**Background**
We sell household appliances online and want a robot vacuum cleaner that also mops. It comes with a charging dock that it finds by itself, a remote control, a small hand tool for wound-up hair, and spares of the parts that wear fastest. Buyers live in flats with hard floors, short rugs, pets and low furniture. Most returns in this class are for robots that get stuck, jam with hair, leak, or arrive broken by the courier.

**Goals**
- Suction of 3,000 Pa.
- Running time of 2 hours per charge; recharged within 6 hours.
- Room for 450 ml of dust and 300 ml of water.
- Driving speed of at least 0.25 m/s.
- Sweeps to within 20 mm of a room's corner.
- Turns away from furniture at a push of 5 N or less, and never drives down stairs.
- Crosses bevelled door strips 8 mm high.
- Lets out no water while it stands still.
- Owners clear hair and change worn parts with no more than a household screwdriver.

**Constraints**
- 60,000 a year.
- Passes under furniture with 95 mm of clear height.
- Enters and turns between chair legs 360 mm apart; anything soft may stick out.
- Robot at most 3 kg without dust and water.
- Rating: 14.4 V, 35 W. Mains power comes through a wall adapter with a Europlug.
- Noise below 65 dB(A) at 1 m.
- Takes 200 N pressed on its top, anywhere, from stacked parcels or a child's foot.
- Indoor use, with hair, grit and damp.

## Design

**What has to fit under a sofa**

The 95 mm height and the 360 mm gap shape everything, so I start there. A D-shaped body would reach into corners, but if it is 320 mm wide its front corners swing on a radius of 160 x √2 = 226 mm, and it needs 452 mm to turn. A round body of 320 mm turns on the spot. It leaves 66 mm of diagonal in each corner, so two side brushes must reach there. With hubs 134 mm from the centre and bristles reaching out 78.6 mm, they sweep to 213 mm, 13 mm short of the corner.

For finding its way I weigh a spinning laser against a gyroscope with wheel encoders. The layers under the deck (fan to 50 mm, air duct to 70, shell to 79.5, top plate to 82.5) leave 12 mm under the limit. A laser turret needs about 20. I take the gyroscope and accept that its position drifts in large rooms.

Front to back come the bumper, caster and battery, then the roller between the wheels, then a removable box with dust, water and cloth. Separate dust and water boxes would need a second wall and play along some 280 mm of partition. At 3 mm by 63 mm high that costs about 50 ml, which the tank can't spare. So it is one box with one latch. The fan stays in the body, so the owner can rinse the dust chamber without wetting the fan.

**Driving, sills and stairs**

The robot weighs about 2.5 kg dry, or 27 N with its water; the larger pack described below adds 0.2 kg. Fixed wheels would hang in the air whenever a door strip lifts the belly, so each wheel sits on an arm that drops 25 mm. A tension spring stretched by 24 mm at 0.31 N/mm pulls with 7.5 N on a 47 mm lever, which gives 6 N at a tyre 58 mm from the pivot. Both springs together carry 12 N, less than half the weight, so on a flat floor the arms stay up against posts under the top shell and the cloth is pressed down. The same posts lead a load on the top into the wheels. When an arm drops fully, the spring's stretch falls to 7 mm and its lever to 31 mm, so only about 1 N is left at the tyre.

Three stages of 4:1 turn 5,100 rpm into 80 rpm. On a 68 mm tyre that is 0.28 m/s. The motor's 4 mN m x 64 at about 75 % gives 0.19 N m, or 5.6 N per wheel and 11 N for both. A wet cloth carrying 8 N at a friction of 0.6 drags with 5 N, and the brushes add perhaps 1 N. Grip on the springs alone is 0.7 x 12 = 8 N, which covers that drag.

That grip also stops the robot at stairs: 8 N on 3.0 kg, larger pack and water included, brakes from 0.28 m/s in about 15 mm. The front cliff sensors look down 28 mm ahead of the caster's contact, which leaves some 50 ms to react. Two more sensors sit beside the wheels. Two skids beside the caster ramp the nose onto a strip.

**Feeling furniture**

The bumper covers the front half and moves 4 mm. Its two microswitches face 40 degrees outward, so that a slanting hit reaches the nearer one. They trip after (0.8 + 0.6)/cos 40° = 1.8 mm. By then the two return springs push with 2.3 N and the switches with 0.8 N, so about 3 N is enough. An infrared sensor board behind a dark window slows the robot earlier and finds the dock.

**Dirt, air and hair**

The roller turns at 1,200 rpm through 6.6:1, with two TPE blades and two bristle strips. Roller, motor and housing float 4 mm as one unit. A rubber bellows joins the unit to the fixed port, because a sliding seal there would wear and leak. Air passes the box and its filter, then a flat duct, the fan and a closed exhaust duct to the right wall, so none blows dust about the floor.

The fan is a bought 18 W blower with a 50 mm wheel. At 26,000 rpm its tips run at 68 m/s; 1.2 x 68² = 5,500 Pa, and at 55 % that yields 3,000 Pa. It stands in a silicone cup to keep its hum out of the chassis.

Hair decides how things come apart. Two finger tabs free the roller's guard, and the caster's roller snaps out. Each side brush is held by one screw, and a second pair goes into the carton with a second cloth.

**Water that stays in**

A gravity drip would go on wetting the floor in the dock. I use a small diaphragm pump with a check valve, in a dry corner of the box. The hose ends 50 mm below a full tank's level, so the valve has a spring that holds 1 kPa, twice that head; without it the water would siphon out. The tank is welded rather than screwed onto a gasket, because a gasket that someone can disturb is a leak. Two sprung pins feed the pump and also tell the controller whether the box is in.

**Current**

Four 18650 cells in series give 14.4 V and 2.6 Ah, which is 37 Wh. Two hours at 35 W would need 70 Wh, twice the cells. The pack of 70 x 37 x 37 mm already fills the space between caster and fan. Four cells let the running time suffer at full power, so the pack must have eight: 75 Wh/35 W = 2.1 hours. Charger and adapter then need twice the current. The other four cells can go left of the fan, where a shell column, a cover screw, the chassis mould's gate and some leads must make way; where these go has to be worked out. With every motor stalled the pack gives 7.3 A, so an 8 A fuse follows its plug. The charger's 0.55 A fills the pack in 2.6/0.55 = 4.7 hours plus a tail.

The leads in the body plug into the main board, and those that cross to the wheels, the roller unit and the bumper have slack. Plugs that fit each other share one pin-out.

**Making 60,000 a year**

That volume pays for moulds, so the body parts are ABS with walls of about 2 mm and 0.6 degrees of draft. The box is tinted polycarbonate, which shows the water level and welds well. The intermediate gears are acetal and the output gears nylon, a pair that wears slowly. The 2 mm motor shafts get turned and hobbed brass pinions, since plastic ones would creep loose. Scraper, inlet flap and foam seals are cut from sheet. The dock's contacts are stamped bronze. Motors, fan, pump, battery, filter, switches, bearings and adapter are bought.

**Building and opening it**

The gearboxes of wheels and side brushes are built first. Chassis fittings follow, then the roller unit and wheel modules, which rest on saddles until their pivot shafts are pressed in. Side drives, fan, ducts and main board go on from above. Side panels, top shell and bumper close the body. Bottom cover, battery, top plate, roller and brushes follow, and the finished box goes in last. For repair the box comes out, and six screws from below free the shell; the middle two lie under the bottom cover. The pivot shafts have heads for levering them out, and the battery has its own hatch with two screws.

**Check against the brief**

- Height: met, 82.5 mm. Width: met, 321 mm over the latch and filler flap, and 343 mm over the side brushes' stiff arms as it turns.
- Mass: met on the estimate of 2.5 kg, or 2.7 kg with eight cells; to be weighed.
- Suction: 3,000 Pa worked out at the fan, but only about 2,000 Pa while all motors work at their rated load (see the rating); to be tested at the roller. Whether that will do, or the rating may rise to 44 W with a pack to match, has to be asked of the client.
- Running time: missed at full power, 37.4 Wh/35 W = 64 minutes. Two hours needs an average below 19 W, so with four cells only a quiet mode can reach it. Eight give 2.1 hours on paper; to be tested, as that leaves just 7 % for losses and ageing.
- Rating: 14.4 V met. 35 W is to be tested; all motors at their rated load together would draw more, 24 + 18 = 42 W, so the controller then slows the fan. Pump and electronics take 1.5 W, which leaves the fan 35 - 24 - 1.5 = 9.5 W. Suction goes with the square of the speed and power with its cube, which leaves 3,000 x (9.5/18)^(2/3), about 2,000 Pa. Full suction is there while wheels, brushes and roller draw no more than 15.5 W.
- Charging: 4.7 hours plus the tail; to be tested.
- Dust: met. The chamber is 144 x 64.5 x 63.5 mm, 590 ml, and about 540 ml remains beside the filter. How much gathers before the filter chokes is to be tested.
- Water: met narrowly, about 310 ml below the filler's edge; to be measured on first mouldings.
- Speed: met, 0.28 m/s.
- Corners: 13 mm on paper; to be tested with bent bristles.
- Bump force: met straight ahead, at about 3 N; slanting hits to be tested.
- Stairs: to be tested, on dark carpet too. No sensor looks down at the rear, so the robot may only back up over floor that it has just crossed.
- Door strips: missed as drawn. The cloth carrier's front edge stands only 3 mm above the floor and has no ramp, so a narrow or steep strip may catch it, and the wheels lose grip as their arms drop. That edge needs a ramp from above 8 mm. Rising 6 mm at 1 in 4 it runs 24 mm, and only 9 are free behind the roller's guard, so the cloth and its water holes must start 15 mm further back. The gutter under the pump's outlet and the carrier's ears behind the wheels have to be worked out anew for it. The front edge of the roller's guard, square and 6 mm up, needs a bevel as well. With the arms 8 mm down the springs leave 8 N on the tyres, a grip of 5.7 N against 6 N of drag before any climb. Springs that keep more pull have to be worked out, then tested with a wet cloth.
- Standing leaks and noise: to be tested. The damp cloth still lies on the floor in the dock, so the owner should take it off; as some will forget, a thin waterproof mat of 360 x 400 mm goes into the carton, for dock and robot to stand on.
- Upkeep: met for side brushes and battery with a screwdriver, and for roller, scraper, filter and cloth by hand. Missed for the tyres as drawn: the wheel's screw faces inward, and even with the arm fully dropped its axis lies just 0.6 mm below the chassis, so no screwdriver gets at it square. Room for one has to be worked out.
- 200 N on top: to be tested. With all of it over one wheel the post sees about 9 MPa, but the wheel's middle lies 20 mm inboard of the post, so the arm must also take a twist of 4 N m. The deck between the posts needs a test too.
- Adapter: met, a bought 19 V, 0.6 A unit with a Europlug; 1.2 A for eight cells.
- Kit: dock, remote, hair tool, spare brushes and cloth are drawn; finding the dock is to be tested.
- Hair, grit, damp and the courier: not shown. Dirty and damp runs must settle the first three; the carton has yet to be designed and drop-tested.

**Not yet in the model below**

- Holding up its release: the larger pack with its charging, the carrier's ramp with the shorter cloth, the guard's bevel, the new wheel springs, and room for a screwdriver at the wheels.
- Can follow before sale: the mat and the carton.

design.py (build123d, millimetres) builds the pieces and their assembly, and ends with product, the parts list, where each made piece names the folder of its shop programs. Its other words: bodies: what moves as one, the first standing still; joins: how the copies of a body hold; joints: a tree, each at 0 in the pose drawn; stops: copies that meet at the end of a range; couples: gears, screws, belts and cables; followers: pushed along until they touch; rolls: how it runs on the floor; springs: their two ends; cables: drawn only; order: each copy with the way it comes from, and how far; show: about six seconds of the product at work; along: threaded on before the wire is fixed; beside: lies by the product; slings: cloth or cord fast to two bodies; limbs: a latch, tab or flap that bends as part of its piece; yearly: how many are made in a year; spec: the ratings, loads, sizes and flows of such a product; drives: what moves each axis; tools: tool points with their payload. Part 1 of 5:

FILE: design.py
"""Robot vacuum and mop with its kit. x to the right, y forward, z up; origin on the floor under the body's centre."""

import math
from functools import cache

from build123d import *


# ---- Mouldings and screws
WALL = 2
DRAFT = 0.6
PLAY = 0.3
COVE, RIB_COVE = 1, 0.6  # in the inside corners of walls; at ribs, and where a gear or a screw's head runs close
SHUT_OFF, NOTCH_LEAN = 4, 3  # the lean of edges and steps where the mould's halves shut on each other
SCREW_PILOT, SCREW_CLEAR, SCREW_BOSS = 2.3, 3.2, 6.2  # thread-forming screw 2.9
SMALL_PILOT, SMALL_CLEAR, SMALL_BOSS = 1.75, 2.5, 4.8  # thread-forming screw 2.2
GEAR_PIN, PIN_SEAT, PIN_FLOOR, PIN_SLOT = 2, 1.97, 0.7, 0.6  # ISO 2338, in blind seats; a slot's free length
LAND = 2.8  # the part of a moulded seat that has no draft
BITE = 0.1  # of a crush rib or a knurl, on each side
GATE_SUNK, GATE_GROOVE = 0.6, 2.4  # the relief that faces a gate's vestige, and its width where a gear turns
WHEEL_GATE_R, ROLLER_GATE_R, SPINDLE_GATE_R = 12.7, 13.2, 1.9  # pin gates on the cluster gears' rims and on the end of a brush spindle
HEAD_WELL_D, HEAD_WELL_H = 4.6, 1.9  # sinks the head of a screw 2.2

# ---- Body
BODY_R, TOP = 160, 82
UNDER = 10  # ground clearance
FLOOR = UNDER + WALL
SPRUE_AT, SPRUE_D = (-8, 40), 6.4  # the chassis is gated on a pip, which stands in a hole of the bottom cover
LEDGE = 18  # top of the rim that the bumper rides on
DISH_R, DISH_WIDE_R, DISH_STEP_Y, LEDGE_R = 130, 148, 66, 154.5
SILL = 23  # seam under the side panels
DECK = 77.5  # seam over the side panels
PLATE_R, PLATE_Y, PLATE_T = 148, -2, 3
RIM_R = 154
SHELL_END_Y, BUMPER_END_Y = -14.5, -7
COLUMNS = [(s * x, y) for x, y in ((44, 127), (74, 56), (119, -92)) for s in (1, -1)]
COVER_T, COVER_PAD, COVER_SCREWS = 2, 0.9, [(s * x, y) for x, y in ((93, 30), (46, 52), (19, 106.5)) for s in (1, -1)]
COLUMN_TOP, COLUMN_D, COLUMN_BORE = 66, 9.6, 7.4
SKID_X, SKID_Y, SKID_H = 18, (110, 113, 117, 127), 4
KEY_Y, KEY_L, KEY_W, KEY_PITCH, LAMP_Y, LAMP_D = 86.5, 47, 19.5, 21, 53, 3
KEY_SPRING_D = 8
PANEL_ANGLE = -30  # the middle of the switch recess
PANEL_TABS = (-8, -43)
RECESS_W, RECESS_TOP, RECESS_DEPTH = 22, 47, 8
ROCKER_Z, ROCKER_W, ROCKER_H, SOCKET_Z, SOCKET_D = 30, 13.6, 8.6, 41, 8  # KCD11 rocker, M8 socket for a 5.5 x 2.1 plug
VENT_ANGLE, VENT_Z, VENT_D, VENT_SLOTS, VENT_PITCH, VENT_LEAN = -17, 57, 30, 7, 4, 35

# ---- Bumper
BUMPER_T, BUMPER_LOW, BUMPER_LIP_R, BUMPER_TRAVEL, BUMPER_SWAY = 2.2, 13.5, 153.5, 4, 2
WINDOW_X, WINDOW_Z = 105, (45, 62)
GUIDE_R, GUIDE_ANGLES, GUIDE_D, RUNNER_X = 146.5, (14, 34, 56), 5.2, 151
STRIP_R, STRIP_END_Y, STRIP_Z = 141, 75, 13.7
BUMP_SPRING_X, BUMP_SPRING_Y, BUMP_SPRING_D, BUMP_SPRING_L = 6.5, 133, 6, 20
BUMP_SWITCH, FINGER_W, FINGER_GAP = (61, 124, 20, 40), 5.5, 0.8  # x, y, z and the turn outward
SWITCH_W, SWITCH_D, SWITCH_T, SWITCH_PITCH, SWITCH_HOLE, SWITCH_BACK = 19.8, 10.2, 6.4, 9.5, 2.35, 2.9  # subminiature microswitch
PLUNGER_OUT, PLUNGER_TRAVEL, PLUNGER_SIDE, SWITCH_WASHER = 3, 2.8, 1.5, 7  # it trips 0.6 in, at 0.5 N
SWITCH_REACH = SWITCH_D - SWITCH_BACK + PLUNGER_OUT

# ---- Drive wheels
WHEEL_R, WHEEL_W, RIM_D, TYRE_STRETCH, TREAD_LUGS, WELL_TOP = 34, 16, 58, 1.4, 24, 44
ARM_X = 122  # inner face of the gear case
PIVOT_Y, PIVOT_Z, PIVOT_D, PIVOT_SEAT, PIVOT_BORE, PIVOT_X, PIVOT_L = 58, 22, 4, 3.96, 4.1, 83, 56
CRADLES, SADDLE_W, SADDLE_D = ((95, 101), (131, 137)), 2, 8.7
ARM_DROP = 24  # degrees, 25 mm at the wheel
TRAIN_ANGLE = 12
MODULE, PINION, GEAR, SHIFT, BACKLASH = 0.6, 12, 48, 0.3, 0.1  # three stages of 4 : 1
STAGE = MODULE * (PINION + GEAR) / 2
CASE_FLOOR, CASE_H, CASE_R, CASE_END_R = 1.8, 14.7, 17.6, 13.6
CASE_SCREWS = ((-4, 19.3), (27, -19.6), (45, 18))
GEAR_LEVELS, SMALL_W, BIG_W = (2, 6), 5, 3.5
BEARING_D, BEARING_OD, BEARING_W = 8, 16, 5  # 688
AXLE_FLATS, AXLE_END = 6.5, -12
FIN_T, FIN_L, STOP_TOP, BUMP_STOP_X = 3, 9, 16, 133.3
SPRING_X, SPRING_Z, SPRING_Y, SPRING_D = 126, 69, (-26, 44), 6
CAM_R, CAM_ANGLES, CAM_PRESS = 7, (34, 52), 1.1  # degrees under the level; the switch stays shut for the first 18 degrees of the drop
CAM_Y = PIVOT_Y - math.sqrt(CAM_R**2 - (PIVOT_Z - FLOOR - SWITCH_T + PLUNGER_SIDE) ** 2)
DROP_SWITCH = (111.5, CAM_Y + CAM_PRESS - SWITCH_REACH, FLOOR, 0)
MOTOR_D, MOTOR_L, MOTOR_SHAFT, MOTOR_NOSE, MOTOR_HOLES = 24.4, 31, 2, 6.4, 17  # 370 can
PINION_W, PINION_BORE, KNURL_L = 4, 2, 2.5  # reamed H7
MOTOR_THREAD, MOTOR_TAB = 4.2, 8  # the depth of its threads; its two tabs, from the axis

# ---- Caster
CASTER_Y, CASTER_TRAIL, CASTER_R, CASTER_W, CASTER_AXLE_L = 121, 5, 10, 14, 20
CASTER_WELL_D, CASTER_ROOF, CASTER_TOP, STEM_D, STEM_L = 32.6, 29, 40, 4, 18

# ---- Side brushes
BRUSH_X, BRUSH_Y, BRUSH_Z = 96, 94, 5
HUB_D, HUB_H, HUB_BOSS_D, HUB_BOSS_H, SQUARE = 26, 4.3, 12, 8, 6
BRUSH_ARM_R, BRUSH_R, TUFT_ROOT, TUFT_W, TUFT_DROOP = 37, 78, 31, 13, 8  # the floor bends the tufts up by 3
BRUSH_ARM_Z, TUFT_Z, TUFT_T = 1.7, 2.5, 1
SIDE_MODULE, SIDE_PINION, SIDE_GEAR, SIDE_SHIFT = 0.5, 10, 56, 0.4  # two stages of 5.6 : 1
SIDE_STAGE = SIDE_MODULE * (SIDE_PINION + SIDE_GEAR) / 2
SIDE_FLOOR, SIDE_H, SIDE_R, SIDE_END_R, SIDE_JOURNAL = 1.6, 9.6, 16.8, 13.2, 9
SIDE_EARS = ((25, 19.5), (25, -19.5))
SIDE_MOTOR_L, SIDE_WIDTHS = 21, (3.6, 2.8)

# ---- Roller
ROLLER_Y, ROLLER_Z, ROLLER_R, CORE_R, CORE_BORE, CORE_X = -23, 19, 19.6, 10, 8.6, (-78.5, 76.5)
HOOD_X, HOOD_R, HOOD_LOW, HOOD_SCREW_Y = 85, 20.5, -11, 24.6
FLOAT = 2.7  # degrees, 4 mm at the roller
ROLLER_GEARS, ROLLER_ANGLE = (50, 24, 38), 35  # 6.6 : 1
ROLLER_STAGE = MODULE * (PINION + ROLLER_GEARS[0]) / 2
DRIVE_H, DRIVE_SQUARE, ROLLER_SMALL_W = 10.5, 5.4, 4.6
DRIVE_SCREWS = ((10, 18.6), (38, -15.3))
BLOCK_W, BLOCK_X = 14, (79.5, 88)
GUARD_HOOK_X, GUARD_LUG_Y, GUARD_TAB_Y, FINGER_NOTCH = 70, 12, 33, (20, 12)
SCRAPER_Y, SCRAPER_L, SCRAPER_H, SCRAPER_T = -19.5, 156, 5.6, 1.5
TONGUES, TONGUE_W, TONGUE_PITCH, TONGUE_BARB = 6, 12, 26, 0.7
BAY_OPENING = (-102, 95, 8)  # left, right, front

# ---- Air
PORT_W, PORT_H, GASKET_WEB, GASKET_T = 84, 12, 5, 4.5
INLET_Z, OUTLET_Z, PORT_Y = 33, 62, -52.1
FRAME_X, FRAME_T, SPOUT_Y = 51.8, 1.5, -46.2
BELLOWS_WALL, BELLOWS_FOLD, BELLOWS_GAP = 0.8, 7, 0.6
FLAP_W, FLAP_Z, FLAP_ROOT, FLAP_T, FLAP_OPEN = 85, (25.5, 45), 4, 0.8, 70
FAN_AT, FAN_R, FAN_Z, FAN_EYE, FAN_HUB_D = (28, 30.5), 29, (24, 50), 26, 30
IMPELLER_D, MOUNT_D = 50, 35  # 68 m/s at the tips, of whose 5500 Pa 55 % is won
DUCT_Z, DUCT_TOP, DUCT_R = 52.2, 68, 19
DUCT_SCREWS = ((55, -51.5), (-55, -51.5), (-10, 18), (62, 42))
EXHAUST_Z, EXHAUST_TOP, EXHAUST_WALL, EXHAUST_LID_T = 47, 72.6, 1.8, 1.6
EXHAUST_WELL, EXHAUST_WELL_Z = (65.2, 84.5, 2.4, 27), 25.2  # at the fan's outlet: left, right, rear, front
EXHAUST_SUMP, EXHAUST_SUMP_Z = (143.3, 170, -60.5, -35.3), 39.6  # behind the vent's lowest slots
EXHAUST_RUN = ((65.2, -28), (87, -50), (111, -50), (124, -60), (170, -70.5), (170, -29.5), (152, -29.5), (139, -37.8), (122, -37.8), (117, -33), (103.5, -33), (103.5, 8))
EXHAUST_SCREWS = ((75, 32), (134.5, -32))

# ---- Rear box
BAY_Y, BAY_X, BAY_OPEN_X, RAIL_END = -54.5, 106.5, 111, -112
BOX_Y, BOX_X, BOX_SEAM, BOX_TOP, BOX_WALL = -55, 106, 59, 77, 2.5
WING_TOP, WING_RAMP, BOX_STOP_X = SILL - WALL - 1, (9, 3), 70
MELT_W, MELT_H = 0.5, 0.3  # the weld's energy director
DUST_X, DUST_Y, PUMP_Y, CHAMBER_X, CHAMBER_Y = 72, -122, -77.5, 19, -143.5
NOTCH_X, NOTCH_Y, NOTCH_Z = 48, -137, 22
LATCH_W, LATCH_Z, LATCH_TRAVEL, HOOK_W, HOOK_Y = 33, (48, 68.5), 3, 14, -147.5
LATCH_SPRING_Y, LATCH_SPRING_D, LATCH_FOOT = -150, 6, 46
PLUG_ANGLE, PLUG_W, PLUG_H, STRAP_ANGLES = -108, 10, 9, (-13, 2.5)
FILTER_W, FILTER_H, FILTER_T, FILTER_Y, FILTER_Z, FOAM_T = 96, 26, 15, -59.2, 46, 3
FILTER_OPENING = (FILTER_W - 10, FILTER_H - 6)
PUMP_AT, PUMP_D, PUMP_H, DRIP_AT = (83, -67.5), 14, 36, (99, -67.5)
TUBE_D, GROMMET_AT, GROMMET, GROMMET_L, GROMMET_SQUEEZE = 3, (86, -78.75, 62.5), (7, 7.8), 4, 0.4
CONTACT_X, CONTACT_W, CONTACT_Z, CONTACT_H = 90, 14, 51, 7.6
PIN_OUT, PIN_PRESS = 2, 1.3  # the bay's sprung pins, free and as the box presses them
CLOTH_R, CLOTH_Y, CLOTH_EDGE, EAR_X, EAR_Y, CLOTH_T, HEM = 149, -3, -56, 100, -36, 2, 2.5
CARRIER_Z, CARRIER_HOOK, CARRIER_BARB_Z, WATER_HOLE = 3, (125, -66), 0.85, (55, -62.2)

# ---- Electrics
BATTERY_Y, BATTERY = 81, (70, 37, 37)  # four 18650 cells
BATTERY_PINS_Y, BATTERY_PINS_Z, BATTERY_PINS_PITCH, BATTERY_KEY = 70, (34.5, 49.5), 3, (3.5, 2.5)
POCKET_W, POCKET_D, POCKET_TOP, HATCH_T, HATCH_SCREW_X = 74, 38.6, 50.5, 1.6, 44
BOARD_T, BOARD_Z, BOARD_REST_Y = 1.6, 57, 77
BOARD_EDGE = [(62, 50), (62, 104), (36, 121), (36, 133)]
BOARD_SCREWS = [(x, y) for x in (31, -31) for y in (67, 95)]
SENSOR_R, SENSOR_ANGLE, SENSOR_Z, SENSOR_SCREWS = (144.5, 156), 36, 43, ((49, 142), (-49, 142))
EYE_ANGLES, LAMP_ANGLES, EYE_CELL, LAMP_CELL, CELL_WALL = (-31.5, -1.65, 1.65, 31.5), (-26.5, -7.5, 7.5, 26.5), (7, 8), (5, 5), 1.3  # cells: width, height
CLIFFS = ((21, 144.5, 23.5, -90), (145.5, 6, LEDGE, 0))  # x, y, top of the boss, turn; the front pair leads the caster by 28
CLIFF_W, CLIFF_L, CLIFF_EAR = 5, 12, 10
PAD_X, PAD_Y, PAD_W, PAD_T, PAD_BEND, PAD_TAB, PAD_LEG = 40, 113, 12, 0.4, 0.4, 6, 7
PAD_Z = 8.2  # on their bosses the pads stand proud of the bottom cover

# JST headers: pitch, height. Plugs of one series and pole count have one pin-out: of the two-pole ones, PH are switches, EH 12 V motors, XH 19 V inlets and ZH the 5 V pump.
SERIES = {"PH": (2, 6), "EH": (2.5, 6), "XH": (2.5, 7), "ZH": (1.5, 4.5)}
# The main board's plugs (the battery's is a side-entry JST VH): x, y, turn, poles, series
PLUGS = {"battery": (-43, 60, 0, 3, "VH"), "roller": (-28.5, 54, 0, 2, "EH"), "box": (10, 54.3, 0, 2, "ZH"), "socket": (19, 54.5, 0, 2, "XH"), "switch": (28, 54, 0, 2, "PH"), "fan": (40, 54, 0, 4, "PH"),
         "pads": (-10, 127.5, 0, 2, "XH"), "sensors": (8, 127, 0, 7, "PH")}
for hand, s in (("right", 1), ("left", -1)):
    PLUGS |= {f"{hand} wheel": (s * 57, 60, 90, 6, "PH"), f"{hand} drop": (s * 57, 71.5, 90, 2, "PH"), f"{hand} brush": (s * 57, 81.5, 90, 2, "EH"),
              f"{hand} cliff": (s * 57, 91, 90, 3, "PH"), f"{hand} bump": (s * 57, 99.5, 90, 2, "PH"), f"{hand} front cliff": (s * 26, 127, 0, 3, "PH")}
PLUG_HIGH, SENSOR_PLUG, DOCK_PLUG, DOCK_LEAD_X, REMOTE_LEAD_X = SERIES["PH"][1], (34, 144.2), (-30, 82), 20, 4

# ---- Dock: its origin lies between the contacts, the tower toward +y
DOCK_AT, DOCK_TURN = (279, -16), -26.5
FOOT_FRONT, FOOT_IN, FOOT_OUT, FOOT_TOP, GAP_Y = -36, 24, 91, 6.5, 26
FOOT_RISE_Y, FOOT_RISE_TOP = 26, 15
BAFFLE_Y, BAFFLE_SLIT, BAFFLE_TOP, BEACON_X = 66, 1.4, 39, 9
TOWER_Y, TOWER_X, TOWER_SEAM, TOWER_TOP, CROWN = (62, 103), 81, 26, 70, 3
DOCK_LOW, CHANNEL_X, CHANNEL_W, DOCK_SOCKET_Z = 1, -45, 15, 14
LEAF_SCREW_Y, LEAF_PILOT_L = 54, 5.3
DOCK_SCREWS, LEAF_SCREWS = [(s * 62, 94) for s in (1, -1)], [(s * PAD_X, LEAF_SCREW_Y) for s in (1, -1)]
DOCK_HOOD_SCREWS = [(s * 54, 86) for s in (1, -1)]
DOCK_FEET = [(s * x, y) for x, y in ((62, -16), (30, 90)) for s in (1, -1)]
DOCK_BOARD, DOCK_BOARD_Z, DOCK_BOARD_Y, DOCK_BOARD_HOLES = (90, 20), 31, 86, 38
LEAF_W, LEAF_T, LEAF_BEND, LEAF_HUMP, LEAF_RISE, LEAF_TAIL, LEAF_PEG_Y, LEAF_PEG = 9, 0.5, 1.5, 15, 5.2, 60, 34, 2.5
LEAF_TIP = 1.6  # its free end, above its tail
DIMPLES, DIMPLE_D, DIMPLE_H = [(x, y) for x in (-2, 2) for y in (-2.5, 2.5)], 1.2, 0.4
LABEL, LABEL_Y, LABEL_T, DOCK_LAMP_Y, PIPE_D, PIPE_L = (76, 16), 83, 0.2, 93.5, 3, 38

# ---- Remote, tool, adapter and spares
REMOTE_AT, REMOTE_TURN, REMOTE_W, REMOTE_L, REMOTE_H, REMOTE_SEAM, REMOTE_WALL = (168, -166), -28.6, 37, 147, 14, 8, 1.5
REMOTE_KEYS = [(9, 56), (-9, 56), (9, 11.5), (-9, 11.5), (0, 2), (9, -7.5), (-9, -7.5)]
REMOTE_COVE = 0.4
REMOTE_KEY_D, RING_Y, RING_D, CENTRE_KEY_D = 8.6, 34, 29, 12
PILL_D, PILL_T, PILL_GAP, RING_PILL_R = 3, 0.5, 0.7, 10.5
REST_D, RING_REST_ANGLE = 3, 55  # the keypad's feet
KEY_RESTS = [(0, 56), (9, 48.5), (-9, 48.5), (9, 19), (-9, 19), (0, 9), (7, 2), (-7, 2), (0, -5)]
REMOTE_PEGS = [(x, y) for x in (14.3, -14.3) for y in (-66, -18, 66)]
REMOTE_BOARD, REMOTE_BOARD_Z, REMOTE_BOARD_T = (-14, 63), 8, 1.2
CELL_X, CELL_Y, CELL_Z, CELL_D, CELL_L, CELL_PLATE = 5.6, -67, 7, 10.3, 44.3, 24  # AAA
DOOR_X, DOOR_Y, DOOR_HOOK_X, DOOR_HOOK_Z, TERMINAL_X = 11.6, (-69, -20.7), 13, 6.5, 6.2
TOOL_AT, TOOL_TURN, TOOL_T, TOOL_END, TOOL_TUFTS = (212, -215), -32.6, 4, 13, (-6.3, -2.1, 2.1, 6.3)
ADAPTER_AT, ADAPTER_TURN, PLUG_AT = (276, -126), -10, (249, -142)
ADAPTER_Y, ADAPTER_H, RELIEF_L, CORD_X, CORD_D = (-19, 37), 40, 14, -2, 2.6
SPARE_BRUSHES = (((-58, -233), 62), ((53, -232), 45))
SPARE_CLOTH_AT, SPARE_CLOTH_TURN = (284, -137), 61

SIDES = (1, -1)
ADD, CUT, KEEP = Mode.ADD, Mode.SUBTRACT, Mode.INTERSECT
ALONG_X = Plane.YZ  # sketch in y, z; heights are x
ALONG_Y = Plane((0, 0, 0), x_dir=(1, 0, 0), z_dir=(0, -1, 0))  # sketch in x, z; heights are -y
FAR = 200


# ---------------------------------------------------------------- sketches and features
def polar(r, angle):
    return r * math.cos(math.radians(angle)), r * math.sin(math.radians(angle))


def turned(point, angle):
    return tuple(Vector(*point).rotate(Axis.Z, angle))[:2]


def both(points):
    return [(s * x, y) for x, y in points for s in SIDES]


def discs(d, *centres):
    with BuildSketch() as sketch:
        with Locations(*(centres or [(0, 0)])):
            Circle(d / 2)
    return sketch.sketch


def pads(w, h, *centres, r=0):
    with BuildSketch() as sketch:
        with Locations(*(centres or [(0, 0)])):
            RectangleRounded(w, h, r) if r else Rectangle(w, h)
    return sketch.sketch


def span(x0, x1, y0, y1, r=0):
    return pads(abs(x1 - x0), abs(y1 - y0), ((x0 + x1) / 2, (y0 + y1) / 2), r=r)


def pair(x0, x1, y0, y1, r=0):
    """A rectangle and its mirror image across the middle."""
    return pads(abs(x1 - x0), abs(y1 - y0), *both([((x0 + x1) / 2, (y0 + y1) / 2)]), r=r)


def ring(outer, inner, *centres):
    return discs(outer, *centres) - discs(inner, *centres)


def outline(*corners):
    """A polygon; a third number rounds that corner."""
    turn = sum(a[0] * b[1] - a[1] * b[0] for a, b in zip(corners, corners[1:] + corners[:1]))
    with BuildSketch() as sketch:
        Polygon(*(c[:2] for c in corners[:: 1 if turn > 0 else -1]), align=None)
        for x, y, r in (c for c in corners if len(c) == 3):
            fillet(sketch.vertices().sort_by_distance((x, y, 0))[0], r)
    return sketch.sketch


def hull(*circles):
    """A band stretched round circles (x, y, r), listed anticlockwise."""
    ways = [math.degrees(math.atan2(b[1] - a[1], b[0] - a[0]) - math.acos((a[2] - b[2]) / math.dist(a[:2], b[:2]))) for a, b in zip(circles, circles[1:] + circles[:1])]
    on = lambda c, way: Vector(c[:2]) + Vector(polar(c[2], way))
    with BuildSketch() as sketch:
        with BuildLine():
            for k, c in enumerate(circles):
                sweep = (ways[k] - ways[k - 1]) % 360
                if 1e-6 < sweep < 360 - 1e-6:
                    ThreePointArc(on(c, ways[k - 1]), on(c, ways[k - 1] + sweep / 2), on(c, ways[k]))
                Line(on(c, ways[k]), on(circles[(k + 1) % len(circles)], ways[k]))
        make_face()
    return sketch.sketch


def rounded(sketch, r):
    with BuildSketch() as plan:
        add(sketch)
        fillet(plan.vertices(), r)
    return plan.sketch


def sector(r0, r1, a0, a1):
    return ring(2 * r1, 2 * r0) & outline((0, 0), polar(4 * r1, a0), polar(4 * r1, (a0 + a1) / 2), polar(4 * r1, a1))


def ridges(d, count, size, way):
    """Round ridges whose crests lie on the diameter d: crush ribs in a bore (way 1), a knurl or ribs on a pin (way -1)."""
    return discs(size, *(polar(d / 2 + way * size / 2, 360 * k / count) for k in range(count)))


def hexagon(flats):
    return outline(*(polar(flats / math.sqrt(3), 60 * k) for k in range(6)))


@cache
def teeth(module, count, shift):
    """Involute teeth of 20 degrees, one of them on +x."""
    pitch = module * count / 2
    base, root, tip = pitch * math.cos(math.radians(20)), pitch + module * (shift - 1.25), pitch + module * (shift + 1)
    involute = lambda r: math.tan(math.acos(base / r)) - math.acos(base / r)
    thick = module * (math.pi / 2 + 2 * shift * math.tan(math.radians(20))) - BACKLASH / 2
    half = lambda r: math.degrees(thick / 2 / pitch + involute(pitch) - involute(max(r, base)))
    flank = [root, (root + tip) / 2, tip] if root > base else [root, pitch, tip]
    with BuildLine() as tooth:
        ThreePointArc(*(polar(r, -half(r)) for r in flank))
        Line(polar(tip, -half(tip)), polar(tip, half(tip)))
        ThreePointArc(*(polar(r, half(r)) for r in flank[::-1]))
        Line(polar(root, half(root)), polar(root, 360 / count - half(root)))
    return Sketch([Face(Wire([edge.rotate(Axis.Z, 360 * k / count) for k in range(count) for edge in tooth.edges()]))])


def drafted(sketch, z0, z1, taper=DRAFT, on=Plane.XY):
    """Solids that have the sketch's size at z0 and narrow toward z1."""
    neutral, solids = Plane((0, 0, z0), z_dir=(0, 0, z1 - z0)), []
    for face in sketch.faces():
        solid = Solid.extrude(Pos(0, 0, z0) * face, (0, 0, z1 - z0))
        if taper:
            solid = solid.draft([f for f in solid.faces() if f.bounding_box().size.Z > 1e-3], neutral, taper)
        solids.append(on.location * solid)
    return solids


def prism(sketch, z0, z1, mode=ADD, taper=DRAFT, on=Plane.XY):
    """Feature: an extrusion with draft."""
    add(drafted(sketch, z0, z1, taper, on), mode=mode)


def straight(sketch, z0, z1, mode=ADD, on=Plane.XY):
    """Feature: an extrusion without draft."""
    extrude(on.location * Pos(0, 0, z0) * sketch, amount=z1 - z0, dir=on.z_dir, mode=mode)


def revolved(*profile):
    """A solid of revolution about z from (r, z) corners."""
    return Solid.revolve(Plane.XZ.location * outline(*profile).face(), 360, Axis.Z)


def lead_in(d, z, way, *centres, size=0.4, on=Plane.XY):
    """Feature: a chamfer at the mouth of a bore that runs from z along way."""
    cone = revolved((0, z), (d / 2 + size, z), (d / 2 - 0.1, z + way * (size + 0.1)), (0, z + way * (size + 0.1)))
    add([on.location * Pos(*c) * cone for c in centres or [(0, 0)]], mode=CUT)


def inside_corners(part):
    """The edges at which two faces of a part meet in an inside corner."""
    sides = {}
    for face in part.faces():
        for edge in face.edges():
            sides.setdefault(edge, []).append((face.normal_at(edge @ 0.5), edge % 0.5))
    hollow = lambda a, b: a[0].get_angle(b[0]) > 40 and a[0].cross(a[1]).dot(b[0]) > 0
    return ShapeList(edge for edge, two in sides.items() if len(two) == 2 and hollow(*two))


def at_level(edges, z):
    return edges.filter_by(lambda e: all(abs((e @ t).Z - z) < 0.01 for t in (0, 0.5, 1)))


def within(edges, x, y, z=(-FAR, FAR)):
    """The edges whose middles lie between limits, on the right or mirrored on the left."""
    return edges.filter_by(lambda e: all(low < v < high for v, (low, high) in zip((abs((e @ 0.5).X), (e @ 0.5).Y, (e @ 0.5).Z), (x, y, z))))


def lofted(*levels):
    """A ruled solid through (sketch, z) levels."""
    return Solid.make_loft([Pos(0, 0, z) * sketch.face().outer_wire() for sketch, z in levels], ruled=True)


def swung(point, angle):
    """Where a point (y, z) of a wheel arm or the roller frame lies after it has dropped by angle about the pivot."""
    y, z = turned((point[0] - PIVOT_Y, point[1] - PIVOT_Z), angle)
    return PIVOT_Y + y, PIVOT_Z + z


GUIDES = both([polar(GUIDE_R, 90 - a) for a in GUIDE_ANGLES])
SIDE_SCREWS = both([(BRUSH_X - x, BRUSH_Y + y) for x, y in SIDE_EARS])
HATCH_SCREWS = both([(HATCH_SCREW_X, BATTERY_Y)])
BUMP_SPRING_Z = CASTER_ROOF + WALL + BUMP_SPRING_D / 2 + PLAY
SWITCH_SCREW = (0, -SWITCH_BACK - SMALL_BOSS / 2 - 0.1)
SWITCHES = [Pos(s * x, y, z) * Rot(0, 0, -s * turn) for x, y, z, turn in (DROP_SWITCH, BUMP_SWITCH) for s in SIDES]
CLIFF_SENSORS = [Pos(s * x, y, z) * Rot(0, 0, s * turn) for x, y, z, turn in CLIFFS for s in SIDES]


def finger_notches():
    """Room for a fingertip over each of the roller guard's tabs."""
    return pads(FINGER_NOTCH[0], 2 * FINGER_NOTCH[1], *both([(GUARD_HOOK_X, BAY_OPENING[2])]), r=2)


# ---------------------------------------------------------------- chassis
def dish(depth):
    """The chassis' underside, or a surface that lies depth inside it: a flat floor that rises at 45 degrees, wider beside the wheels."""
    z, inset, high = UNDER + depth, depth * math.tan(math.pi / 8), 20
    cone = lambda r: revolved((0, z), (r - inset, z), (r - inset + high, z + high), (0, z + high))
    behind = drafted(span(-FAR, FAR, -FAR, DISH_STEP_Y - depth), z, z + high, -3)[0]
    return cone(DISH_R).fuse((cone(DISH_WIDE_R) & behind).solid()).solid()


def hatch_outline(grow=0.0):
    return pads(POCKET_W + 3 + 2 * grow, POCKET_D + 3 + 2 * grow, (0, BATTERY_Y), r=2 + grow) + pads(2 * HATCH_SCREW_X + 8 + 2 * grow, 9 + 2 * grow, (0, BATTERY_Y), r=4 + grow)


def battery_lead_notch():
    return drafted(span(-POCKET_W / 2 - 4, -POCKET_W / 2 + 2, BATTERY_PINS_Y - 4.8, BATTERY_PINS_Y + 4.8), BATTERY_PINS_Z[0], POCKET_TOP + 4, -NOTCH_LEAN)


def pivot_bore(side):
    """Through both cradles, with a lead-in at its outer mouth."""
    r, inner, mouth = PIVOT_SEAT / 2, CRADLES[0][0] - 0.5, CRADLES[1][1]
    return Plane((0, PIVOT_Y, PIVOT_Z), z_dir=(side, 0, 0)).location * revolved((0, inner), (r, inner), (r, mouth - 0.6), (r + 0.6, mouth), (r + 0.6, FAR), (0, FAR))


def guide_window(x, y, play):
    """A diamond, in which a post of the bumper goes back, aslant or sideways; its front corner is the post's seat."""
    r, mid = GUIDE_D / 2 + play, y - BUMPER_TRAVEL / 2
    return hull((x, y, r), (x - BUMPER_SWAY, mid, r), (x, y - BUMPER_TRAVEL, r), (x + BUMPER_SWAY, mid, r))


def make_chassis():
    rear = span(-FAR, FAR, -FAR, SHELL_END_Y)
    ledge = discs(2 * LEDGE_R) & discs(2 * (LEDGE_R + 2), (0, -BUMPER_TRAVEL))
    pocket = pads(POCKET_W, POCKET_D, (0, BATTERY_Y), r=2)
    caster = (0, CASTER_Y)
    frame_front, battery_end = PORT_Y + FRAME_T + 0.1, BATTERY[0] / 2 + 0.1
    drop_stop = swung((PIVOT_Y + FIN_T / 2, PIVOT_Z - FIN_L), ARM_DROP)
    with BuildPart() as chassis:
        # dished floor with the bumper's ledge in front and a sill under the side panels
        add(dish(0))
        add(drafted(ledge, UNDER, LEDGE, 0)[0].fuse(*drafted(discs(2 * BODY_R) & rear, UNDER, SILL, 0)), mode=KEEP)
        straight(ledge - rear, LEDGE - WALL, LEDGE)
        add(dish(WALL) & drafted(discs(2 * (BODY_R - WALL)), UNDER, SILL + 1, 0)[0], mode=CUT)
        # rear bay: cross wall, shelves over the box's wings and rails under its lid
        with BuildPart():
            prism(span(-FAR, FAR, BAY_Y + 0.15, BAY_Y + WALL), SILL - WALL, UNDER)
            add(dish(0), mode=KEEP)
            straight(discs(2 * BODY_R), UNDER, SILL, KEEP)
            straight(span(-BAY_X, BAY_X, -FAR, 0), UNDER, SILL, CUT)
        straight(span(-BAY_X, BAY_X, -FAR, BAY_Y + 1), 0, SILL, CUT)
        prism(span(-FAR, FAR, -FAR, BAY_Y), UNDER - 1, SILL, CUT)
        straight(pair(BAY_X, FAR, -FAR, BAY_Y + WALL) & discs(2 * BODY_R) - pair(BAY_X, BAY_OPEN_X + PLAY, -FAR, RAIL_END + 0.6), SILL - WALL, SILL)
        prism(span(-BAY_X - 2, BAY_X + 2, BAY_Y, BAY_Y + 2.4), UNDER, BOX_SEAM - 0.2)
        prism(pair(BAY_X, BAY_X + 2.4, RAIL_END + 2, BAY_Y + 1.5), SILL, BOX_SEAM - 0.2)
        prism(span(-49, 49, BAY_Y - 2, BAY_Y + 5), BOX_SEAM, INLET_Z - 13, CUT)
        prism(span(-62, 62, BAY_Y - 2, BAY_Y + 5), BOX_SEAM, DUCT_Z, CUT)
        prism(pads(CONTACT_W + 0.1, 8, (CONTACT_X, BAY_Y)), BOX_SEAM, CONTACT_Z, CUT)
        prism(pair(BOX_STOP_X - 4, BOX_STOP_X + 4, BOX_Y, BAY_Y + 1), UNDER, INLET_Z)
        # walls of the wheel wells, which tie the rear to the front; floor ribs; posts for the wheel springs
        prism(pair(141, 142.9, BAY_Y + 1.5, 44) + pair(-BAY_OPENING[0], 103.8, BAY_Y + 1.5, 31.5), FLOOR - 1, WELL_TOP)
        prism(span(FINGER_NOTCH[0] / 2 + 1 - GUARD_HOOK_X, -14, 10, 11.6), FLOOR - 1, LEDGE + 3)
        prism(span(-103, 9.5, 28.2, 29.8) + span(46.5, 103, 28.2, 29.8) + span(-25.8, -24.2, 11, 61), FLOOR - 1, LEDGE - 1.5)
        prism(pair(SPRING_X - 1.7, SPRING_X + 1.7, BAY_Y + 1.5, SPRING_Y[0] + 0.6), FLOOR - 1, SPRING_Z + 4)
        prism(pair(SPRING_X - 3, SPRING_X + 3, SPRING_Y[0] - 5.5, SPRING_Y[0] - 3.5), SPRING_Z + 4, SPRING_Z - 0.5, CUT)
        prism(pair(SPRING_X - 3, SPRING_X + 3, BAY_Y - 1, SPRING_Y[0] - 11), SPRING_Z + 5, 42, CUT)
        prism(Pos(*FAN_AT) * Rot(0, 0, 90) * ring(MOUNT_D + 4, MOUNT_D - 0.2), FLOOR, FAN_Z[0] - WALL)  # the fan's seat
        # coves at the feet of these walls and of the rails, and where they meet each other
        corners = inside_corners(chassis.part)
        feet = at_level(within(corners, (-1, SPRING_X + 3), (BAY_Y + 1.8, 62)), FLOOR) + within(corners, (BAY_X - 1, BAY_X + 3), (RAIL_END + 1, BOX_Y - 5), (SILL - 1, SILL + 1))
        corners = corners.filter_by(lambda e: e.length > 4)
        uprights = [within(corners, x, (BAY_Y + 1.8, 62), (FLOOR + 1, INLET_Z)) for x in ((-1, BAY_X), (SPRING_X - 3, SPRING_X + 3))]
        fillet(feet + uprights[0] + uprights[1] + within(corners, (142, 144), (-50, 44), (FLOOR - 0.5, FLOOR + 4)), COVE)
        # openings for the roller unit, the wheels and the brush spindles
        roller_bay = span(BAY_OPENING[0], BAY_OPENING[1], PORT_Y, BAY_OPENING[2], 2) - span(-FRAME_X, FRAME_X, -FAR, frame_front + 1.5) + finger_notches()
        straight(roller_bay + pair(103.8, ARM_X + 2, -38, 35.5, 2) + pair(ARM_X - 2, 141, -22, 39, 2), 0, FLOOR + 3, CUT)
        straight(span(-FRAME_X, FRAME_X, PORT_Y, frame_front), FLOOR, FLOOR + 3, CUT)
        straight(span(-FRAME_X, FRAME_X, frame_front, frame_front + 1.5), FLOOR, FLOOR + 2.5)  # backs the port frame
        straight(discs(17, *both([(BRUSH_X, BRUSH_Y)])), 0, LEDGE, CUT)
        # saddles that hold the wheel arms and the roller frame on the pivot's axis until the shafts are in
        for x, way in ((CRADLES[0][0], -1), (CRADLES[0][1], 1), (CRADLES[1][0], -1)):
            seats = [drafted(discs(SADDLE_D, (PIVOT_Y, PIVOT_Z)), s * (x - 3), s * (x + 3), 0, ALONG_X)[0] for s in SIDES]
            add([saddle.cut(*seats) for saddle in drafted(pair(x - way * 0.5, x + way * SADDLE_W, PIVOT_Y - 5.3, PIVOT_Y + 5.3), FLOOR - 1, PIVOT_Z - 2)])
        # pivot cradles, stops of the shafts and of the wheels' drop, and rests of the roller frame
        for x0, x1 in CRADLES:
            prism(pair(x0, x1, PIVOT_Y - 4.3, PIVOT_Y + 4.3), FLOOR - 1, PIVOT_Z + 4.3)
            prism(pair(x0 + 1.5, x1 - 1.5, PIVOT_Y - 2.5, PIVOT_Y + 2.5), UNDER, PIVOT_Z - 4, CUT)
        add([pivot_bore(s) for s in SIDES], mode=CUT)
        prism(pair(COLUMNS[2][0] + 4, PIVOT_X, PIVOT_Y - 2, PIVOT_Y), FLOOR, PIVOT_Z + 2)
        prism(pair(CRADLES[0][1] + 3, CRADLES[1][0] - 1.5, drop_stop[0], drop_stop[0] + 2.4), FLOOR, STOP_TOP)
        prism(pair(HOOD_X - 2, HOOD_X + 5, 19, 21), FLOOR, PIVOT_Z - 4)
        # battery pocket with the hatch's recess, and the caster's well
        straight(hatch_outline(WALL), FLOOR - 1, FLOOR + HATCH_T)
        prism(pads(POCKET_W + 2 * WALL, POCKET_D + 2 * WALL, (0, BATTERY_Y), r=4), FLOOR, POCKET_TOP + WALL)
        prism(discs(CASTER_WELL_D + 2 * WALL, caster) + span(-8, 8, BATTERY_Y + POCKET_D / 2 + 1, CASTER_Y), UNDER + 6, CASTER_ROOF + WALL)
        straight(span(-8, 8, BATTERY_Y + POCKET_D / 2 + 1, CASTER_Y - 10), FLOOR - 1, UNDER + 6)
        add(drafted(discs(CASTER_WELL_D + 2 * WALL + 0.1, caster), UNDER, UNDER + 6.5)[0] & dish(1))
        prism(discs(STEM_D + 4.4, caster), CASTER_ROOF + WALL, CASTER_TOP)
        prism(pocket, UNDER, POCKET_TOP, CUT)
        # two ramped ribs lead the pack onto its contacts, and a key lets it in one way round only
        ramp = drafted(outline((battery_end, POCKET_TOP), (battery_end, LEDGE + 12), (battery_end + 2.4, LEDGE + 2), (battery_end + 2.4, POCKET_TOP)), -FAR, 0, 0, ALONG_Y)[0]
        add([rib & ramp for rib in drafted(pads(2.4, 1.8, *[(battery_end + 1.2, BATTERY_Y + s * 7) for s in SIDES]), POCKET_TOP, LEDGE + 2)])
        key_x, key_y = BATTERY_KEY[0] - BATTERY[0] / 2 - 0.8, BATTERY_Y + BATTERY[1] / 2 - BATTERY_KEY[1] + PLAY
        prism(span(key_x - 1.8, key_x, key_y, BATTERY_Y + POCKET_D / 2 + 0.5), POCKET_TOP, LEDGE + 4)
        straight(hatch_outline(0.25) + pads(8, 2 * GATE_SUNK, (0, BATTERY_Y - POCKET_D / 2 - 1.5)), UNDER, UNDER + HATCH_T, CUT)  # with room for the hatch's gate
        prism(discs(CASTER_WELL_D, caster), UNDER, CASTER_ROOF, CUT)
        straight(discs(STEM_D + 0.2, caster), CASTER_ROOF, CASTER_TOP, CUT)
        lead_in(STEM_D + 0.2, CASTER_TOP, -1, caster)
        add(battery_lead_notch(), mode=CUT)
        prism(pair(POCKET_W / 2 + 1, 60, BOARD_REST_Y - 1.1, BOARD_REST_Y + 1.1), FLOOR, BOARD_Z)
        # seats of the bumper's springs on the caster's well, and windows for its posts: the outer pair seats it
        seats = pair(BUMP_SPRING_X - 4.8, BUMP_SPRING_X + 4.8, BUMP_SPRING_Y - 2, BUMP_SPRING_Y + 1.8) - pair(BUMP_SPRING_X - 3.2, BUMP_SPRING_X + 3.2, BUMP_SPRING_Y - 0.04, FAR)
        prism(seats, CASTER_ROOF + WALL, BUMP_SPRING_Z + 4)
        for k, (x, y) in enumerate(GUIDES):
            straight(guide_window(x, y, PLAY if k < 4 else 0), LEDGE - WALL, LEDGE, CUT)
        # bosses under the charging pads, with a ramp for the dock's contacts
        near, far = PAD_Y - PAD_W / 2, PAD_Y + PAD_W / 2
        ramp = drafted(outline((near, FLOOR), (near, PAD_Z), (far, PAD_Z), (far + 4, UNDER + 0.4), (far + 4, FLOOR)), -FAR, FAR, 0, ALONG_X)[0]
        add([boss & ramp for boss in drafted(pair(PAD_X - 5.4, PAD_X + 5.4, near, far + 4), FLOOR - 0.5, PAD_Z)])
        prism(discs(SPRUE_D, SPRUE_AT), UNDER, PAD_Z)
        # pegs and bosses for the switches
        for place in SWITCHES:
            plan, z = Pos(0, 0, -place.position.Z) * place, place.position.Z
            pegs = both([(SWITCH_PITCH / 2, 0)])
            if z > LEDGE:
                prism(plan * discs(4.4, *pegs), LEDGE - 1.5, z)
            straight(plan * discs(SWITCH_HOLE - 0.1, *pegs), z, z + 5)
            add(drafted(plan * discs(SMALL_BOSS, SWITCH_SCREW), FLOOR - 1, z + SWITCH_T)[0] & dish(1))
            prism(plan * discs(SMALL_PILOT, SWITCH_SCREW), z + SWITCH_T, z - 0.7, CUT)
        # columns for the top shell, and the bosses
        with BuildPart():
            prism(discs(COLUMN_D + 1.2, *COLUMNS[:4]), UNDER, COLUMN_TOP)
            prism(discs(SCREW_BOSS + 0.2, *SIDE_SCREWS), UNDER, LEDGE + SIDE_H - WALL)
            for place in CLIFF_SENSORS:
                prism(Pos(0, 0, -place.position.Z) * place * discs(SMALL_BOSS, (0, -CLIFF_EAR)), UNDER, place.position.Z)
            prism(pads(2.6, 2, *both([(CLIFFS[1][0] - 2.4, CLIFFS[1][1] - CLIFF_EAR)])), UNDER, LEDGE)
            add(dish(1).fuse(*drafted(ledge, LEDGE - 1, TOP, 0)), mode=KEEP)
        prism(discs(COLUMN_D + 1, *COLUMNS[4:]), SILL, COLUMN_TOP)
        for posts, top in ((DUCT_SCREWS, DUCT_Z), (EXHAUST_SCREWS, EXHAUST_Z)):
            prism(discs(5.9, *posts), UNDER, top)
            prism(discs(3.3, *posts), UNDER, top - 10, CUT)
            prism(discs(SMALL_PILOT, *posts), top, top - 8, CUT)
        prism(discs(SMALL_BOSS, *HATCH_SCREWS, *COVER_SCREWS), FLOOR, LEDGE - 1)
        straight(discs(HEAD_WELL_D + 2.6, *COVER_SCREWS), UNDER, UNDER + COVER_PAD, CUT)
        prism(discs(SMALL_BOSS + 0.6, *BOARD_SCREWS), POCKET_TOP + 1, BOARD_Z)
        prism(discs(COLUMN_BORE, *COLUMNS), UNDER, COLUMN_TOP - WALL, CUT)
        straight(discs(SCREW_CLEAR, *COLUMNS), COLUMN_TOP - WALL, COLUMN_TOP, CUT)
        prism(discs(SCREW_PILOT, *SIDE_SCREWS), LEDGE + SIDE_H - WALL, LEDGE - 1, CUT)
        prism(discs(SMALL_PILOT, *HATCH_SCREWS, *COVER_SCREWS), UNDER, LEDGE, CUT)
        prism(discs(SMALL_PILOT, *BOARD_SCREWS), BOARD_Z, POCKET_TOP, CUT)
        # coves under the roofs of the battery pocket and the caster's well, round the pocket's foot, and at the feet of the tall posts
        corners = inside_corners(chassis.part)
        long, rings = corners.filter_by(lambda e: e.length > 7), corners.filter_by(lambda e: e.is_closed and e.length > 18)
        foot = within(at_level(corners, FLOOR + HATCH_T), (-1, POCKET_W / 2 + WALL + 0.5), (0, FAR))
        fillet(at_level(long, POCKET_TOP) + at_level(rings, CASTER_ROOF) + foot + at_level(rings, FLOOR) + at_level(rings, SILL), COVE)
        # windows of the cliff sensors, slots for the charging pads and the side panels' tabs
        for place in CLIFF_SENSORS:
            plan, z = Pos(0, 0, -place.position.Z) * place, place.position.Z
            prism(plan * discs(SMALL_PILOT, (0, -CLIFF_EAR)), z, z - 6, CUT)
            straight(plan * pads(CLIFF_W + 0.2, CLIFF_L + 0.2), 0, z - 3, CUT)
        straight(pads(1, PAD_TAB - 0.04, *both([(PAD_X + s * (PAD_W / 2 + 0.42), PAD_Y) for s in SIDES])), UNDER, FLOOR, CUT)  # the legs pinch the web between them
        slots = [sector(BODY_R - 4.1, BODY_R - WALL + 0.1, a - 1.55, a + 1.55) for t in PANEL_TABS for a in (t, 180 - t)]
        straight(Sketch() + slots, SILL - WALL, SILL, CUT)
    return chassis.part


def make_bottom_cover():
    """Shuts the wells of the middle pair of shell screws and the cored posts ahead of the roller bay; z = 0 is the chassis' underside."""
    front, low = BAY_OPENING[2] + 0.5, -COVER_T
    pad_ways = pair(PAD_X - PAD_W / 2 - 1, PAD_X + PAD_W / 2 + 1, PAD_Y - PAD_W / 2 - 0.5, FAR, 1)
    skid = outline((SKID_Y[0], low), (SKID_Y[1], low - SKID_H), (SKID_Y[2], low - SKID_H), (SKID_Y[3], low))
    with BuildPart() as cover:
        straight(discs(2 * DISH_R) & span(-102, 102, front, FAR, 3) - discs(2 * BRUSH_ARM_R + 12, *both([(BRUSH_X, BRUSH_Y)])), -COVER_T, 0)
        # the bevel and two skids lift the nose and the caster onto a threshold
        add(revolved((0, low), (DISH_R - 1.5, low), (DISH_R + 0.5, 0), (0, 0)), mode=KEEP)
        for s in SIDES:
            add(drafted(skid, s * (SKID_X - 2), s * (SKID_X + 2), 0, ALONG_X)[0] & drafted(pads(1.8, 30, (s * SKID_X, SKID_Y[2])), low, low - SKID_H)[0])
        straight(hatch_outline(0.5) + discs(CASTER_WELL_D, (0, CASTER_Y)) + discs(SPRUE_D + 0.6, SPRUE_AT) + pad_ways + finger_notches(), low, 0, CUT)
        straight(discs(HEAD_WELL_D + 2.2, *COVER_SCREWS), 0, COVER_PAD)
        straight(discs(SMALL_CLEAR, *COVER_SCREWS), low, COVER_PAD, CUT)
        straight(discs(HEAD_WELL_D, *COVER_SCREWS), low, low + HEAD_WELL_H, CUT)
    return cover.part


def make_battery_hatch():
    with BuildPart() as hatch:
        straight(hatch_outline(), 0, HATCH_T)
        straight(pads(BATTERY[0] - 10, 1.2, (0, BATTERY_Y - 10), (0, BATTERY_Y + 10)), HATCH_T, WALL)
        prism(pair(BATTERY[0] / 2 + 0.6, BATTERY[0] / 2 + 1.75, BATTERY_Y - 10, BATTERY_Y + 10), HATCH_T, 7)
        straight(discs(SMALL_CLEAR, *HATCH_SCREWS), 0, HATCH_T, CUT)
    return hatch.part


# ---------------------------------------------------------------- top shell, side panels, keys
def key_flange(grow=0.0):
    return pads(KEY_W + 5 + 2 * grow, KEY_L + 5 + 2 * grow, (0, KEY_Y), r=10) + pads(7 + 2 * grow, 18 + 2 * grow, (0, LAMP_Y + 5), r=3)


KEY_SPRINGS = [(0, KEY_Y + s * KEY_PITCH / 2) for s in SIDES]

def make_top_shell():
    centre, rear, face = (0, PLATE_Y), span(-FAR, FAR, -FAR, SHELL_END_Y), DECK + WALL
    edge_d = 2 * (PLATE_R + 3.5)
    with BuildPart() as shell:
        # deck, with the raised rim round the rear half
        add(revolved((0, DECK), (BODY_R, DECK), (BODY_R - 0.06, TOP, 1.5), (RIM_R + 0.3, TOP, 0.6), (RIM_R, face), (0, face)))
        prism(span(-FAR, FAR, SHELL_END_Y, FAR), TOP + 1, DECK - 1, CUT)
        straight(discs(edge_d, centre), DECK, face)
        straight(ring(edge_d, 2 * (PLATE_R + PLAY), centre) - rear, face, face + 1)
        straight(pads(12, 2 * GATE_SUNK, (0, PLATE_Y + PLATE_R + PLAY)), face, face + 1, CUT)  # room for the top plate's gate
        # skirt behind the bumper, groove for the side panels, ribs
        skirt = ring(edge_d, edge_d - 2.3 * WALL, centre) - rear
        prism(skirt, DECK, COLUMN_TOP + 2)
        for start, end, low in ((-6, 12, SILL + 2), (30, 50, LEDGE + SIDE_H + 4)):
            prism(skirt & (sector(1, FAR, start, end) + sector(1, FAR, 180 - end, 180 - start)), DECK, low)
        fillet(at_level(inside_corners(shell.part), DECK).sort_by(SortBy.LENGTH)[-1:], RIB_COVE)
        straight(ring(2 * (BODY_R - WALL + 0.1), 2 * (BODY_R - 4.1)) & span(-FAR, FAR, -FAR, SHELL_END_Y - 2), DECK, TOP - WALL, CUT)
        straight(pair(73.4, 74.6, -50, 120) + span(-112, 112, -45.6, -44.4) + span(-112, 112, 19.4, 20.6), DECK - 2.5, DECK)
        prism(discs(SCREW_BOSS, *COLUMNS), DECK, COLUMN_TOP)
        prism(discs(SCREW_PILOT, *COLUMNS), COLUMN_TOP, face, CUT)
        # posts over the axles, which stop the wheel arms and lead a load on the top straight into the wheels
        stop_y, stop_z = CASE_BOSSES[0]
        prism(discs(6.6, *both([(BUMP_STOP_X, stop_y)])), DECK, WHEEL_R + stop_z + SMALL_BOSS / 2 + 0.11)
        prism(discs(3.6, *both([(BUMP_STOP_X, stop_y)])), face, WHEEL_R + stop_z + 4.5, CUT)
        # seat of the key strip and the catch for the box's latch
        straight(key_flange(WALL), DECK - 1, DECK)
        straight(key_flange(0.2) + pads(6, 2 * GATE_SUNK, (0, KEY_Y + KEY_L / 2 + 2.5)), face - 1.2, face, CUT)  # with room for the strip's gate
        straight(pads(KEY_W - 2, KEY_L - 2, (0, KEY_Y), r=8) + discs(LAMP_D + 1, (0, LAMP_Y)), DECK - 1, face, CUT)
        straight(span(-HOOK_W / 2 - 1, HOOK_W / 2 + 1, HOOK_Y - 0.2, HOOK_Y + 4.5), DECK, face, CUT)
    return shell.part


def make_top_plate():
    with BuildPart() as plate:
        straight(discs(2 * PLATE_R, (0, PLATE_Y)), 0, PLATE_T)
        fillet(plate.edges().group_by(Axis.Z)[-1], 1)
        straight(pads(KEY_W + 0.6, KEY_L + 0.6, (0, KEY_Y), r=KEY_W / 2 + 0.25) + discs(LAMP_D + 0.2, (0, LAMP_Y)), 0, PLATE_T, CUT)
    return plate.part


def make_key_strip():
    """Two touch keys and the Wi-Fi lamp's light guide; z = 0 is the top plate's underside."""
    with BuildPart() as strip:
        straight(pads(KEY_W, KEY_L, (0, KEY_Y), r=KEY_W / 2 - 0.05), 0, PLATE_T)
        fillet(strip.edges().group_by(Axis.Z)[-1], 0.6)
        straight(key_flange(), -1.2, 0)
        straight(pads(KEY_W - 3, KEY_L - 3, (0, KEY_Y), r=8), -1.2, 1, CUT)
        prism(ring(KEY_SPRING_D - 1.2, KEY_SPRING_D - 3.6, *KEY_SPRINGS), 1, -3)
        straight(discs(LAMP_D, (0, LAMP_Y)), 0, PLATE_T)
        prism(discs(LAMP_D, (0, LAMP_Y)), -1.2, BOARD_Z + 6 - DECK - WALL)
    return strip.part


def recess_room(grow=0.0):
    return span(-RECESS_W / 2 - grow, RECESS_W / 2 + grow, SILL + 1.6 - grow, RECESS_TOP + grow, 1 + grow)


def side_panel(switch):
    """The right panel, turned so that its recess faces +x."""
    inner, back = BODY_R - WALL, BODY_R - RECESS_DEPTH
    front = turned((math.sqrt(inner**2 - SHELL_END_Y**2), SHELL_END_Y), -PANEL_ANGLE)[1]
    rear = turned((BAY_OPEN_X + PLAY, -math.sqrt(inner**2 - (BAY_OPEN_X + PLAY) ** 2)), -PANEL_ANGLE)[1]
    vent = (BODY_R * math.sin(math.radians(VENT_ANGLE - PANEL_ANGLE)), VENT_Z)
    with BuildSketch() as slots:
        for offset in ((k - (VENT_SLOTS - 1) / 2) * VENT_PITCH for k in range(VENT_SLOTS)):
            with Locations(Pos(*vent) * Rot(0, 0, VENT_LEAN) * Pos(offset, 0)):
                SlotOverall(2 * math.sqrt((VENT_D / 2) ** 2 - offset**2), 1.8, rotation=90)
    with BuildPart() as panel:
        straight(ring(2 * BODY_R, 2 * inner) & span(0, FAR, rear, front), SILL, DECK - 0.2)
        # a tongue for the top shell's groove and two tabs for the chassis
        straight(ring(2 * inner, 2 * (inner - 1.9)) & span(0, FAR, rear + 3, front - 5), DECK - 3, DECK + WALL)
        for a in (t - PANEL_ANGLE for t in PANEL_TABS):
            y = inner * math.sin(math.radians(a))
            straight(ring(2 * inner, 2 * (inner - 1.9)) & span(0, FAR, y - 3.5, y + 3.5), SILL - WALL + 0.2, SILL + 3)
        straight(slots.sketch, BODY_R - 20, BODY_R, CUT, ALONG_X)
        if switch:
            prism(recess_room(1.6), inner + 0.6, back - WALL, on=ALONG_X)
            prism(recess_room(), BODY_R, back, CUT, on=ALONG_X)
            straight(pads(ROCKER_W, ROCKER_H, (0, ROCKER_Z)) + discs(SOCKET_D + 0.2, (0, SOCKET_Z)), back - WALL, back, CUT, ALONG_X)
    return panel.part


def make_right_panel():
    return side_panel(True)


def make_left_panel():
    """Its vent mirrors the right one and airs the motors and the board"""
    with BuildPart() as panel:
        add(mirror(side_panel(False), Plane.YZ, mode=Mode.PRIVATE))
    return panel.part


# ---------------------------------------------------------------- bumper
def bumper_plan(r):
    """A half circle whose ends run on along their tangents, with draft."""
    x, y = polar(r, DRAFT)
    flare = (y - BUMPER_END_Y) * math.tan(math.radians(DRAFT))
    with BuildSketch() as plan:
        with BuildLine():
            ThreePointArc((x, y), (0, r), (-x, y))
            Polyline((-x, y), (-x - flare, BUMPER_END_Y), (x + flare, BUMPER_END_Y), (x, y))
        make_face()
    return plan.sketch


def bumper_wedge(top, low):
    """The room between two heights, with draft toward the front."""
    return drafted(span(-FAR, FAR, low, top), -BUMPER_END_Y, -BODY_R - 1, on=ALONG_Y)[0]


def window_opening(grow=0.0):
    return span(-WINDOW_X - grow, WINDOW_X + grow, WINDOW_Z[0] - grow, WINDOW_Z[1] + grow, 5 + grow)


def bumper_pilots():
    return drafted(discs(SMALL_PILOT, *GUIDES), -FAR, LEDGE + 6, 0) + drafted(discs(SMALL_PILOT, *SENSOR_SCREWS), -FAR, SENSOR_Z + 1, 0)


def make_bumper():
    inner = BODY_R - BUMPER_T
    tab = 4.8
    with BuildPart() as bumper:
        straight(bumper_plan(BODY_R), 0, TOP + 5)
        add(bumper_wedge(TOP, BUMPER_LOW), mode=KEEP)
        fillet(bumper.faces().sort_by(Axis.Z)[-1].edges().sort_by(Axis.Y)[1:], 1.2)
        add(drafted(bumper_plan(inner), 0, TOP, 0)[0] & bumper_wedge(TOP - WALL, -10), mode=CUT)
        straight(bumper_plan(BUMPER_LIP_R), 0, TOP, CUT)
        # slanted fingers for the switches, tabs for the strip and the sensor board, and spring seats
        with BuildPart():
            for place in SWITCHES[2:]:
                x, y, z = (place * Pos(0, SWITCH_REACH - 1, SWITCH_T / 2)).position
                prism(pads(FINGER_W, 2.6, (x, z)), 3 - y, -BODY_R, taper=-DRAFT, on=ALONG_Y)
                straight(span(-SWITCH_W / 2, SWITCH_W / 2, 0, SWITCH_REACH + FINGER_GAP), 0, SWITCH_T, CUT, Plane(place))
            for places, z in ((GUIDES, LEDGE + PLAY + tab / 2 - 0.02), (SENSOR_SCREWS, SENSOR_Z - tab / 2 - 0.08)):
                for x, y in places:
                    prism(pads(tab, tab, (x, z)), 3 - y, -BODY_R, taper=-DRAFT, on=ALONG_Y)
            seats = both([(BUMP_SPRING_X, BUMP_SPRING_Z)])
            prism(discs(BUMP_SPRING_D + 0.2, *seats), -BUMP_SPRING_Y - BUMP_SPRING_L, -BODY_R, taper=-DRAFT, on=ALONG_Y)
            prism(discs(BUMP_SPRING_D - 1.6, *seats), -BUMP_SPRING_Y - BUMP_SPRING_L, 4 - BUMP_SPRING_Y - BUMP_SPRING_L, on=ALONG_Y)
            # a runner at each end rides on the chassis' rim, so that a high hit doesn't cock the bumper
            prism(pair(RUNNER_X, BODY_R, LEDGE + 0.5, LEDGE + 2.1), -BUMPER_END_Y, -48, taper=-DRAFT, on=ALONG_Y)
            straight(discs(2 * BODY_R - 2), 0, TOP, KEEP)
        add(bumper_pilots(), mode=CUT)
        straight(window_opening(), -FAR, -100, CUT, ALONG_Y)
    return bumper.part


def make_bumper_window():
    """Black, but clear to infrared"""
    inner = BODY_R - BUMPER_T
    band = lambda r0, r1, grow: drafted(ring(2 * r1, 2 * r0), 0, TOP, 0)[0] & drafted(window_opening(grow), -100, -FAR, 0, ALONG_Y)[0]
    with BuildPart() as window:
        add(band(inner - 1.2, inner, 1.5))
        add(band(inner, BODY_R - 0.4, -0.15))
    return window.part
